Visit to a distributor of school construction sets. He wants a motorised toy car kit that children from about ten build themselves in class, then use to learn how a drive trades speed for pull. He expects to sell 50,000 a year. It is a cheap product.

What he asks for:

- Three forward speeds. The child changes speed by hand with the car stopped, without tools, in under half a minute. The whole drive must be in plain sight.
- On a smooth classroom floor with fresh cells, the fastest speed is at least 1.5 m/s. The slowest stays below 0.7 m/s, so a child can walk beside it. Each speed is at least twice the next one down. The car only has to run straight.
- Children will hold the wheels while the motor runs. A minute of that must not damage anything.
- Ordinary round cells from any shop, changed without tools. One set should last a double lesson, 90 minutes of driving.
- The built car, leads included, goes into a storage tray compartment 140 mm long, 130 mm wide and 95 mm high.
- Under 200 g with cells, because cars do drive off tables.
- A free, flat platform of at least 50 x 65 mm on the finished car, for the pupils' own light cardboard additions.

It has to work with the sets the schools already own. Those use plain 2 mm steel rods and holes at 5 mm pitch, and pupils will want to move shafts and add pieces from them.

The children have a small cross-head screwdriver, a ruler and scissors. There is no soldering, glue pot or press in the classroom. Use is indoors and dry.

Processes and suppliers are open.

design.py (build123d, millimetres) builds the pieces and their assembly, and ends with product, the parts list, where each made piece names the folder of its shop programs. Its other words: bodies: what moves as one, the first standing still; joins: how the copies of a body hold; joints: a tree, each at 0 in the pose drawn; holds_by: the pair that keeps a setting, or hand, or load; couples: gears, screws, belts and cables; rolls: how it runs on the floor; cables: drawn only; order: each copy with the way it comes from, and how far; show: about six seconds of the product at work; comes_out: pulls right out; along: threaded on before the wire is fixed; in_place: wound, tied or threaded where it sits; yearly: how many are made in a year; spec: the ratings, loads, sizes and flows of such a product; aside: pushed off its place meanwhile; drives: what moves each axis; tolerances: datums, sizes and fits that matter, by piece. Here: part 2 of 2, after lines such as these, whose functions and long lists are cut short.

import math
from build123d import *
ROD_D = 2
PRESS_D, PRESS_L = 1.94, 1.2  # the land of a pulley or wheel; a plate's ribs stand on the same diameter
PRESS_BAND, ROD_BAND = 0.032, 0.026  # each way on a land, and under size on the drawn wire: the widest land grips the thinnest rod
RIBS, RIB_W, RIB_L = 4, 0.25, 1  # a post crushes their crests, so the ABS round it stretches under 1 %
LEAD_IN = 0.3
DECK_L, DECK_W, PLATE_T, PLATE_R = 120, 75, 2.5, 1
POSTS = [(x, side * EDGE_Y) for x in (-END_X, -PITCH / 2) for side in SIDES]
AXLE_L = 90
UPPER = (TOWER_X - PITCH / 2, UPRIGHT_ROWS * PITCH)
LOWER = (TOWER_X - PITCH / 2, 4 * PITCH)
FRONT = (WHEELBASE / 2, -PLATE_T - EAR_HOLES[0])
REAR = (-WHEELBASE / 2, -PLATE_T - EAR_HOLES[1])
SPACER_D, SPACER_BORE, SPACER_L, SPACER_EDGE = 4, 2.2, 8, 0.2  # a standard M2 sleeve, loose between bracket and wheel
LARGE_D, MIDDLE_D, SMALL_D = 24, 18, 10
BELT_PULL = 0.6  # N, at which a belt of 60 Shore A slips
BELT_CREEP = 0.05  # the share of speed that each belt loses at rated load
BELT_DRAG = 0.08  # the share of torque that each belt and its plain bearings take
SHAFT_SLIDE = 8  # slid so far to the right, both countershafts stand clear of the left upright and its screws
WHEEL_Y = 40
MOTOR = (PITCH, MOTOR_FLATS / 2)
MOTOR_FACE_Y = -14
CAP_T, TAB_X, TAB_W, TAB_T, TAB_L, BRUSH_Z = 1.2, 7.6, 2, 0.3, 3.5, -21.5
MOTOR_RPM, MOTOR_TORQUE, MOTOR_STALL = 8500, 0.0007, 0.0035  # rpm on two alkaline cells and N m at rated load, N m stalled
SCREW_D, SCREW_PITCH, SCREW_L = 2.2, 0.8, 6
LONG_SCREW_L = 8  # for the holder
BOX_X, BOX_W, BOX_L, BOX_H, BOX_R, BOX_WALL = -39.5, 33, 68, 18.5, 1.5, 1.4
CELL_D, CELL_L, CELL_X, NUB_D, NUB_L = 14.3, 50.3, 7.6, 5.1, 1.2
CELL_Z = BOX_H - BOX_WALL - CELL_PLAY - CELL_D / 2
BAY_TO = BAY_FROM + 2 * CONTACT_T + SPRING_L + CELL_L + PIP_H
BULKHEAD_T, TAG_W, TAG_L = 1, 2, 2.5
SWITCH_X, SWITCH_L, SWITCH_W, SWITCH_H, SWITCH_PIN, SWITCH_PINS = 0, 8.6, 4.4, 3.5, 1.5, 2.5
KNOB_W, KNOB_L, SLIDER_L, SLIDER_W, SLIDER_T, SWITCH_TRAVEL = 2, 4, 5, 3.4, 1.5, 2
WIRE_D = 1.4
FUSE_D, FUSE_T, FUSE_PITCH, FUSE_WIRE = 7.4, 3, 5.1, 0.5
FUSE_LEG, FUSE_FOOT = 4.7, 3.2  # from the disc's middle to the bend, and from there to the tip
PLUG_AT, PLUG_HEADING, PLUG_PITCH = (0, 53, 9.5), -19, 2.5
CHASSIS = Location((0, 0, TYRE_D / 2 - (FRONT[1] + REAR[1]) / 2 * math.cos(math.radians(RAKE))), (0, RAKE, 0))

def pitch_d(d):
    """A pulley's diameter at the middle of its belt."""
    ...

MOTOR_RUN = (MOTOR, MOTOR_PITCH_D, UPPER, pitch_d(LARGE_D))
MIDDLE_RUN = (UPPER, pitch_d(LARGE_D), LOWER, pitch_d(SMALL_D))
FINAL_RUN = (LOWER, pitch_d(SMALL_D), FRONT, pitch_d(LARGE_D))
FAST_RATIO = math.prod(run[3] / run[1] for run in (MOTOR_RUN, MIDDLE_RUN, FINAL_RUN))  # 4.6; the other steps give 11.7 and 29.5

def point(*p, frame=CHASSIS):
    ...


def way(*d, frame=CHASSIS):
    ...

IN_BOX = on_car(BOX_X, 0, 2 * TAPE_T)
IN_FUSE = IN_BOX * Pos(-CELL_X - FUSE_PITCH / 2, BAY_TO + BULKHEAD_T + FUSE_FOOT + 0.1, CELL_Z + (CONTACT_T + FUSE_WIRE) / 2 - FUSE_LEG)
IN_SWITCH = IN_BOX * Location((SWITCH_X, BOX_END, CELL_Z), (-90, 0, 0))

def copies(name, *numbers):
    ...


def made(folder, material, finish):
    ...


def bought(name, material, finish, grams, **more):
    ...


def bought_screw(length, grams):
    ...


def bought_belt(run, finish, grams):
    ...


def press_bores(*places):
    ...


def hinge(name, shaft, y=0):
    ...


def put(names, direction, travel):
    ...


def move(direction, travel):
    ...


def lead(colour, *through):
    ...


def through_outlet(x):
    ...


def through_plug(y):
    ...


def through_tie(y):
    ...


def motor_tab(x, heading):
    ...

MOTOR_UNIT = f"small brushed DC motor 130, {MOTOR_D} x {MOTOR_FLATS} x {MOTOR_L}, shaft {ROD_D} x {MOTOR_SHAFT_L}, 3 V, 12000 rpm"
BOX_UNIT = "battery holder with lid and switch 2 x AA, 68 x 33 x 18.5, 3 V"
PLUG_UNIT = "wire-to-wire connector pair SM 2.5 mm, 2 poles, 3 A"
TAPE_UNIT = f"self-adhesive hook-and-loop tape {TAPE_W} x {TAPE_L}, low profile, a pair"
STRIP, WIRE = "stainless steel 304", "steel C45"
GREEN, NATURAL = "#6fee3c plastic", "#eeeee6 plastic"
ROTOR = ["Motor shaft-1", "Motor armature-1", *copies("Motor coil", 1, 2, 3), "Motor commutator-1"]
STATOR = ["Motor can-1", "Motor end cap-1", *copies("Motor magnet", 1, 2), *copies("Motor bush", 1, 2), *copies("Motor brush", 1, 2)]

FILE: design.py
BOX = ["Battery case-1", "Cell bridge-1", *copies("Cell terminal", 1, 2), *copies("Cell spring", 1, 2), "Switch body-1", "Switch knob-1"]
ON_UPPER = ["Large pulley-1", "Large pulley-2", "Middle pulley-1", "Small pulley-1"]
ON_LOWER = ["Small pulley-2", "Middle pulley-2", "Large pulley-3", "Small pulley-3"]
ON_FRONT = ["Large pulley-4", *copies("Wheel", 1, 2)]
ON_REAR = copies("Wheel", 3, 4)
ABOVE, BELOW, LEFT, RIGHT = (0, 0, 1), (0, 0, -1), (0, 1, 0), (0, -1, 0)
AHEAD = (1, 0, 0)
SHAFTS_SLID = {name: move(RIGHT, SHAFT_SLIDE) for name in copies("Countershaft", 1, 2) + ON_UPPER + ON_LOWER}
TAG_Y, PIN_Z, POLE = BAY_TO + TAG_L, -SWITCH_H - SWITCH_PIN, PLUG_PITCH / 2

product = {
    "name": "Three-speed belt car kit",
    "yearly": 50000,
    "pieces": {
        "Deck": made("deck", "ABS", GREEN),
        "Canopy": made("canopy", "ABS", GREEN),
        "Post": made("post", WIRE, "nickel"),
        "Upright": made("upright", STRIP, "polished stainless steel"),
        "Axle bracket": made("axle_bracket", STRIP, "polished stainless steel"),
        "Motor holder": made("motor_holder", "ABS", "#ffc20e plastic"),
        "Motor pulley": made("motor_pulley", "PP", NATURAL),
        "Countershaft": made("countershaft", WIRE, "nickel"),
        "Collar": made("collar", "TPU", "#f8701c plastic"),
        "Large pulley": made("large_pulley", "PP", NATURAL),
        "Middle pulley": made("middle_pulley", "PP", NATURAL),
        "Small pulley": made("small_pulley", "PP", NATURAL),
        "Axle": made("axle", WIRE, "nickel"),
        "Wheel": made("wheel", "PP", "white plastic"),
        "Tyre": made("tyre", "TPE", "black rubber"),
        "Screw": bought_screw(SCREW_L, 0.25),
        "Long screw": bought_screw(LONG_SCREW_L, 0.3),
        "Axle spacer": bought(f"round spacer M2 x {SPACER_L}, bore {SPACER_BORE}, outside {SPACER_D}, nylon", "PA6", NATURAL, 0.08),
        "Motor belt": bought_belt(MOTOR_RUN, "#eef2e0 rubber", 0.22),
        "Middle belt": bought_belt(MIDDLE_RUN, "black rubber", 0.16),
        "Final belt": bought_belt(FINAL_RUN, "black rubber", 0.17),
        "Motor can": bought(MOTOR_UNIT, "steel", "zinc steel", 5.5),
        "Motor end cap": bought(MOTOR_UNIT, "PA6", "white plastic", 0.9),
        "Motor magnet": bought(MOTOR_UNIT, "ferrite", "dark grey", 2),
        "Motor bush": bought(MOTOR_UNIT, "sintered bronze", "bronze", 0.14),
        "Motor brush": bought(MOTOR_UNIT, "phosphor bronze", "brass", 0.1),
        "Motor shaft": bought(MOTOR_UNIT, "steel", "steel", 0.95),
        "Motor armature": bought(MOTOR_UNIT, "steel", "blackened steel", 3.9),
        "Motor coil": bought(MOTOR_UNIT, "copper", "copper", 0.5),
        "Motor commutator": bought(MOTOR_UNIT, "copper", "copper", 0.2),
        "Battery case": bought(BOX_UNIT, "ABS", "black plastic", 8),
        "Battery lid": bought(BOX_UNIT, "ABS", "black plastic", 4),
        "Cell bridge": bought(BOX_UNIT, "steel", "nickel", 0.7),
        "Cell terminal": bought(BOX_UNIT, "steel", "nickel", 0.27),
        "Cell spring": bought(BOX_UNIT, "spring steel", "nickel", 0.2),
        "Switch body": bought(BOX_UNIT, "steel", "nickel", 0.4),
        "Switch knob": bought(BOX_UNIT, "PA6", "black plastic", 0.045),
        "Cell": {"bought": "CELL AA", "grams": 23},
        "Hook tape": bought(TAPE_UNIT, "PA6", "white plastic", 0.45),
        "Loop tape": bought(TAPE_UNIT, "PA6", "white plastic", 0.4),
        "Fuse": bought("resettable fuse (PTC), radial, 0.75 A hold, 1.3 A trip", "epoxy", "yellow plastic", 0.25),
        "Lead connector": bought(PLUG_UNIT, "PA6", "black plastic", 1.2),
        "Cable tie": bought("nylon tie 2.5 x 100, 80 N, drawn round a flat bar", "PA6", "black plastic", 0.13),
    },
    "tolerances": {
        **{name: {"features": [{"at": [ROD_D / 2, 0, 0], "size": [-ROD_BAND, 0]}]} for name in ("Post", "Countershaft", "Axle")},
        **{name: press_bores(*[(x, y, LEAD_IN + RIB_L / 2 - PLATE_T) for x, y in POSTS]) for name in ("Deck", "Canopy")},
        **{f"{size} pulley": press_bores((0, 0, LEAD_IN + PRESS_L / 2)) for size in ("Large", "Middle", "Small", "Motor")},
        "Wheel": press_bores((0, 0, AXLE_L / 2 - WHEEL_Y - LEAD_IN - PRESS_L / 2)),
    },
    "bodies": {
        "frame": ["Deck-1"],
        "motor rotor": [*ROTOR, "Motor pulley-1"],
        "upper shaft": ["Countershaft-1", *ON_UPPER, *copies("Collar", 1, 2)],
        "lower shaft": ["Countershaft-2", *ON_LOWER, *copies("Collar", 3, 4)],
        "front axle": ["Axle-1", *ON_FRONT, *copies("Tyre", 1, 2), *copies("Axle spacer", 1, 2)],  # spacers turn freely on it
        "rear axle": ["Axle-2", *ON_REAR, *copies("Tyre", 3, 4), *copies("Axle spacer", 3, 4)],  # likewise
        "switch": ["Switch knob-1"],
        "battery lid": ["Battery lid-1"],
    },
    "joins": [
        *[[post, plate, "press"] for post in copies("Post", 1, 2, 3, 4) for plate in ("Deck-1", "Canopy-1")],
        *[[name, "Countershaft-1", "press"] for name in ON_UPPER + copies("Collar", 1, 2)],
        *[[name, "Countershaft-2", "press"] for name in ON_LOWER + copies("Collar", 3, 4)],
        *[[name, "Axle-1", "press"] for name in ON_FRONT],
        *[[name, "Axle-2", "press"] for name in ON_REAR],
        *[[f"Tyre-{n}", f"Wheel-{n}", "press"] for n in (1, 2, 3, 4)],  # stretched on
        ["Motor pulley-1", "Motor shaft-1", "press"],
        ["Motor holder-1", "Motor can-1", "snap"],
        ["Cell spring-1", "Cell bridge-1", "crimp"],
        ["Cell spring-2", "Cell terminal-2", "crimp"],
        ["Hook tape-1", "Deck-1", "glue"],  # each tape sticks by its own adhesive back
        ["Loop tape-1", "Battery case-1", "glue"],
        ["Loop tape-1", "Hook tape-1", "glue"],  # they cling by hooks and loops, and peel apart by hand
        ["Fuse-1", "Cell terminal-1", "solder"],
        ["Cable tie-1", "Deck-1", "tie"],
    ],
    "joints": [
        hinge("front axle", FRONT),
        hinge("rear axle", REAR),
        hinge("lower shaft", LOWER),
        hinge("upper shaft", UPPER),
        hinge("motor rotor", MOTOR, MOTOR_FACE_Y),
        # The switch's detent and the lid's catch belong to the bought box and are not drawn
        {"name": "switch", "type": "slide", "on": "frame", "moves": "switch", "at": point(0, 0, 0, frame=IN_SWITCH), "axis": way(*AHEAD),
         "range": [0, SWITCH_TRAVEL], "holds_by": ["Switch knob-1", "Switch body-1"]},
        {"name": "battery lid", "type": "slide", "on": "frame", "moves": "battery lid", "at": point(0, 0, BOX_H, frame=IN_BOX),
         "axis": way(*RIGHT), "range": [0, BOX_L], "comes_out": True, "holds_by": ["Battery lid-1", "Battery case-1"]},
    ],
    # The middle belt is moved by hand between three pairs of pulleys, with the car stopped, for about 2.2, 0.9 and 0.35 m/s.
    # Only the fast pair is coupled
    "couples": [
        {"follows": "lower shaft", "drive": "front axle", "between": ["Small pulley-3", "Large pulley-4"], "belt": "Final belt-1"},
        {"follows": "upper shaft", "drive": "lower shaft", "between": ["Large pulley-2", "Small pulley-2"], "belt": "Middle belt-1"},
        {"follows": "motor rotor", "drive": "upper shaft", "between": ["Motor pulley-1", "Large pulley-1"], "belt": "Motor belt-1"},
    ],
    # The peak is where the belts slip, at under half of the motor's stall torque, so a blocked wheel doesn't stall it.
    # The motor turns the belts; its drive is listed at the axle, in the fast setting, with the other shafts following
    "drives": [{"joint": "front axle", "by": ["Motor can-1", "Motor shaft-1"], "rated": round(MOTOR_TORQUE * FAST_RATIO * (1 - BELT_DRAG) ** 3, 4),
                "peak": round(BELT_PULL * pitch_d(LARGE_D) / 2000, 4), "speed": round(MOTOR_RPM * 6 * (1 - BELT_CREEP) ** 3 / FAST_RATIO)}],
    "rolls": {"along": [1, 0, 0], "driven_by": "front axle",
              "wheels": [["front axle", "Tyre-1"], ["front axle", "Tyre-2"], ["rear axle", "Tyre-3"], ["rear axle", "Tyre-4"]]},
    # One rail: 3 V from two AA cells in series, 0.54 A running, 1 A with the belts slipping and 1.5 A with the motor jammed.
    # The leads are 24 AWG, and the plug bears 3 A.
    # Plus: cell terminal, fuse, slide switch, red lead, plug pair, red lead, motor tab. Minus: the black leads, through the plug's other pole.
    # The fuse holds the running current, and trips on a jammed motor or a short. The tie takes a pull off the motor's solder tabs.
    # The switch is the motor's driver and the only stop; there is no board, sensor or brake.
    "cables": [
        lead("red", (IN_FUSE, (-FUSE_PITCH / 2, 0, FUSE_LEG), (1, -0.4, 1)), (IN_SWITCH, (-SWITCH_PINS / 2, 0, PIN_Z), (1, 0.9, 0.3))),
        lead("red", (IN_SWITCH, (SWITCH_PINS / 2, 0, PIN_Z), (0.8, 1, -0.5)), *through_outlet(-POLE),
             (CHASSIS, (-40, 50, 10), (-0.3, 1, 0.3)), (CHASSIS, (-28, 60, 13), AHEAD), *through_plug(-POLE),
             (CHASSIS, (17, 40, 10), (-0.2, -1, 0.2)), (CHASSIS, (10, 35, 14), (-0.9, 0, 0.5)), (CHASSIS, (2, 44, 20), (-0.6, 0.6, 0.5)),
             (CHASSIS, (-11, 47, 24), (-1, 0, -0.15)), (CHASSIS, (-26, 42, 13), (-0.1, -0.5, -1)), (CHASSIS, (-21.9, 33, 3.3), (0.55, -1, -0.6)),
             *through_tie(-WIRE_D / 2), motor_tab(-TAB_X, (0.1, -1, 0.4))),
        lead("black", (IN_BOX, (CELL_X, TAG_Y, CELL_Z), (0.7, 0.3, -1)), *through_outlet(POLE),
             (CHASSIS, (-37, 51, 7), (-0.3, 1, 0.2)), (CHASSIS, (-26, 63, 10), AHEAD), *through_plug(POLE),
             (CHASSIS, (20, 42, 7), (-0.1, -1, -0.3)), (CHASSIS, (12, 36, 6), (-0.9, 0, 0.2)), (CHASSIS, (3, 46, 16), (-0.5, 0.5, 0.7)),
             (CHASSIS, (-10, 50, 21), (-1, 0, -0.1)), (CHASSIS, (-23, 44, 12), (-0.1, -0.6, -1)), (CHASSIS, (-20.6, 33.6, 3), (0.6, -1, -0.6)),
             *through_tie(WIRE_D / 2), (CHASSIS, (3, 23, 5), (1, -0.5, 0.3)), motor_tab(TAB_X, (0.4, -1, 0.2))),
    ],
    "order": [
        {"put": ["Deck-1"]},
        put(copies("Axle bracket", 3, 4), BELOW, 15),
        put(copies("Screw", *range(7, 11)), BELOW, 15),
        # The front axle comes with its pulley pressed on, and is passed through the final belt before its brackets go on.
        {"group": "front axle", "steps": [{"put": ["Axle-1"]}, put(["Large pulley-4"], LEFT, 35)]},
        put(["@front axle"], BELOW, 25),
        put(["Axle bracket-1"], RIGHT, 20),
        put(["Screw-5"], BELOW, 15),
        put(["Axle bracket-2"], LEFT, 20),
        put(["Screw-6"], BELOW, 15),
        {"group": "motor", "steps": [{"put": STATOR + ROTOR}, put(["Motor pulley-1"], RIGHT, 10), put(["Motor holder-1"], ABOVE, 20)]},
        put(["@motor"], ABOVE, 20),
        put(copies("Long screw", 1, 2), BELOW, 15),
        put(["Upright-1"], ABOVE, 15),
        put(copies("Screw", 1, 2), ABOVE, 15),
        # The countershafts come with their pulleys pressed on to a gauge; those of a row butt on each other.
        {"group": "lower shaft", "steps": [{"put": ["Countershaft-2"]}, *[put([name], LEFT, 50) for name in ON_LOWER]]},
        put(["@lower shaft"], LEFT, 80),
        {"group": "upper shaft", "steps": [{"put": ["Countershaft-1"]}, *[put([name], LEFT, 65) for name in ON_UPPER]]},
        put(["@upper shaft"], LEFT, 80),
        # The three endless belts are hung slack over the free shaft ends, and the shafts rest, slid to the right, in the right upright.
        # The left upright is screwed down with nothing in it or over its screws; then one shaft after the other is pushed through it.
        {**put(["Upright-2"], ABOVE, 15), "aside": SHAFTS_SLID},
        {**put(copies("Screw", 3, 4), ABOVE, 60), "aside": SHAFTS_SLID},
        # A collar is pushed on or pulled off with the shaft held. With the collars off, the shafts slide aside to let a driver
        # reach the screws under them, or a new belt pass; the final belt also needs the left front wheel and bracket off.
        put(copies("Collar", 1, 3), RIGHT, 15),
        put(copies("Collar", 2, 4), LEFT, 15),
        put(["Axle-2"], RIGHT, AXLE_L),
        # Each post is pushed home in the canopy on the bench; then each corner is pinched into the deck between finger and thumb.
        {"put": ["Cable tie-1"], "in_place": "tied"},
        put(["Hook tape-1"], ABOVE, 10),
        {"group": "canopy", "steps": [{"put": ["Canopy-1"]}, put(copies("Post", 1, 2, 3, 4), BELOW, 10)]},
        put(["@canopy"], ABOVE, 10),
        put(copies("Axle spacer", 1, 3), RIGHT, 15),
        put(copies("Axle spacer", 2, 4), LEFT, 15),
        *[step for n, side in enumerate((RIGHT, LEFT, RIGHT, LEFT), 1) for step in (
            {"group": f"wheel {n}", "steps": [{"put": [f"Wheel-{n}"]}, put([f"Tyre-{n}"], side, 12)]},
            put([f"@wheel {n}"], side, 15))],
        # Only now, with every shaft in both its bearings and the pulleys slid into line, are the hanging belts stretched into their grooves.
        {"put": ["Final belt-1"], "in_place": "threaded"},
        {"put": ["Middle belt-1"], "in_place": "threaded"},
        {"put": ["Motor belt-1"], "in_place": "threaded"},
        {"group": "battery box", "steps": [
            {"put": BOX},
            put(["Fuse-1"], ABOVE, 20),
            put(copies("Cell", 1, 2), ABOVE, 25),
            put(["Battery lid-1"], RIGHT, BOX_L + 5),
            put(["Loop tape-1"], BELOW, 10)]},
        # The box goes in under the canopy, and comes out the same way for new cells.
        {"put": ["@battery box"], "path": [move(ABOVE, 5), move(RIGHT, 90)]},
        put(["Lead connector-1"], LEFT, 15),  # its halves come on the leads and are plugged together
    ],
    "show": [
        {"move": {"switch": SWITCH_TRAVEL}, "seconds": 0.7},
        {"move": {"front axle": 1080}, "seconds": 4.6, "steady": True},
        {"move": {"switch": 0}, "seconds": 0.7},
    ],
    "spec": {
        "grams": 155,
        "size": [DECK_L, None, 78],
        "volts": 3,
        "loads": [{"joint": "front axle", "newton_metres": round(MOTOR_STALL * FAST_RATIO, 4)}],
    },
}
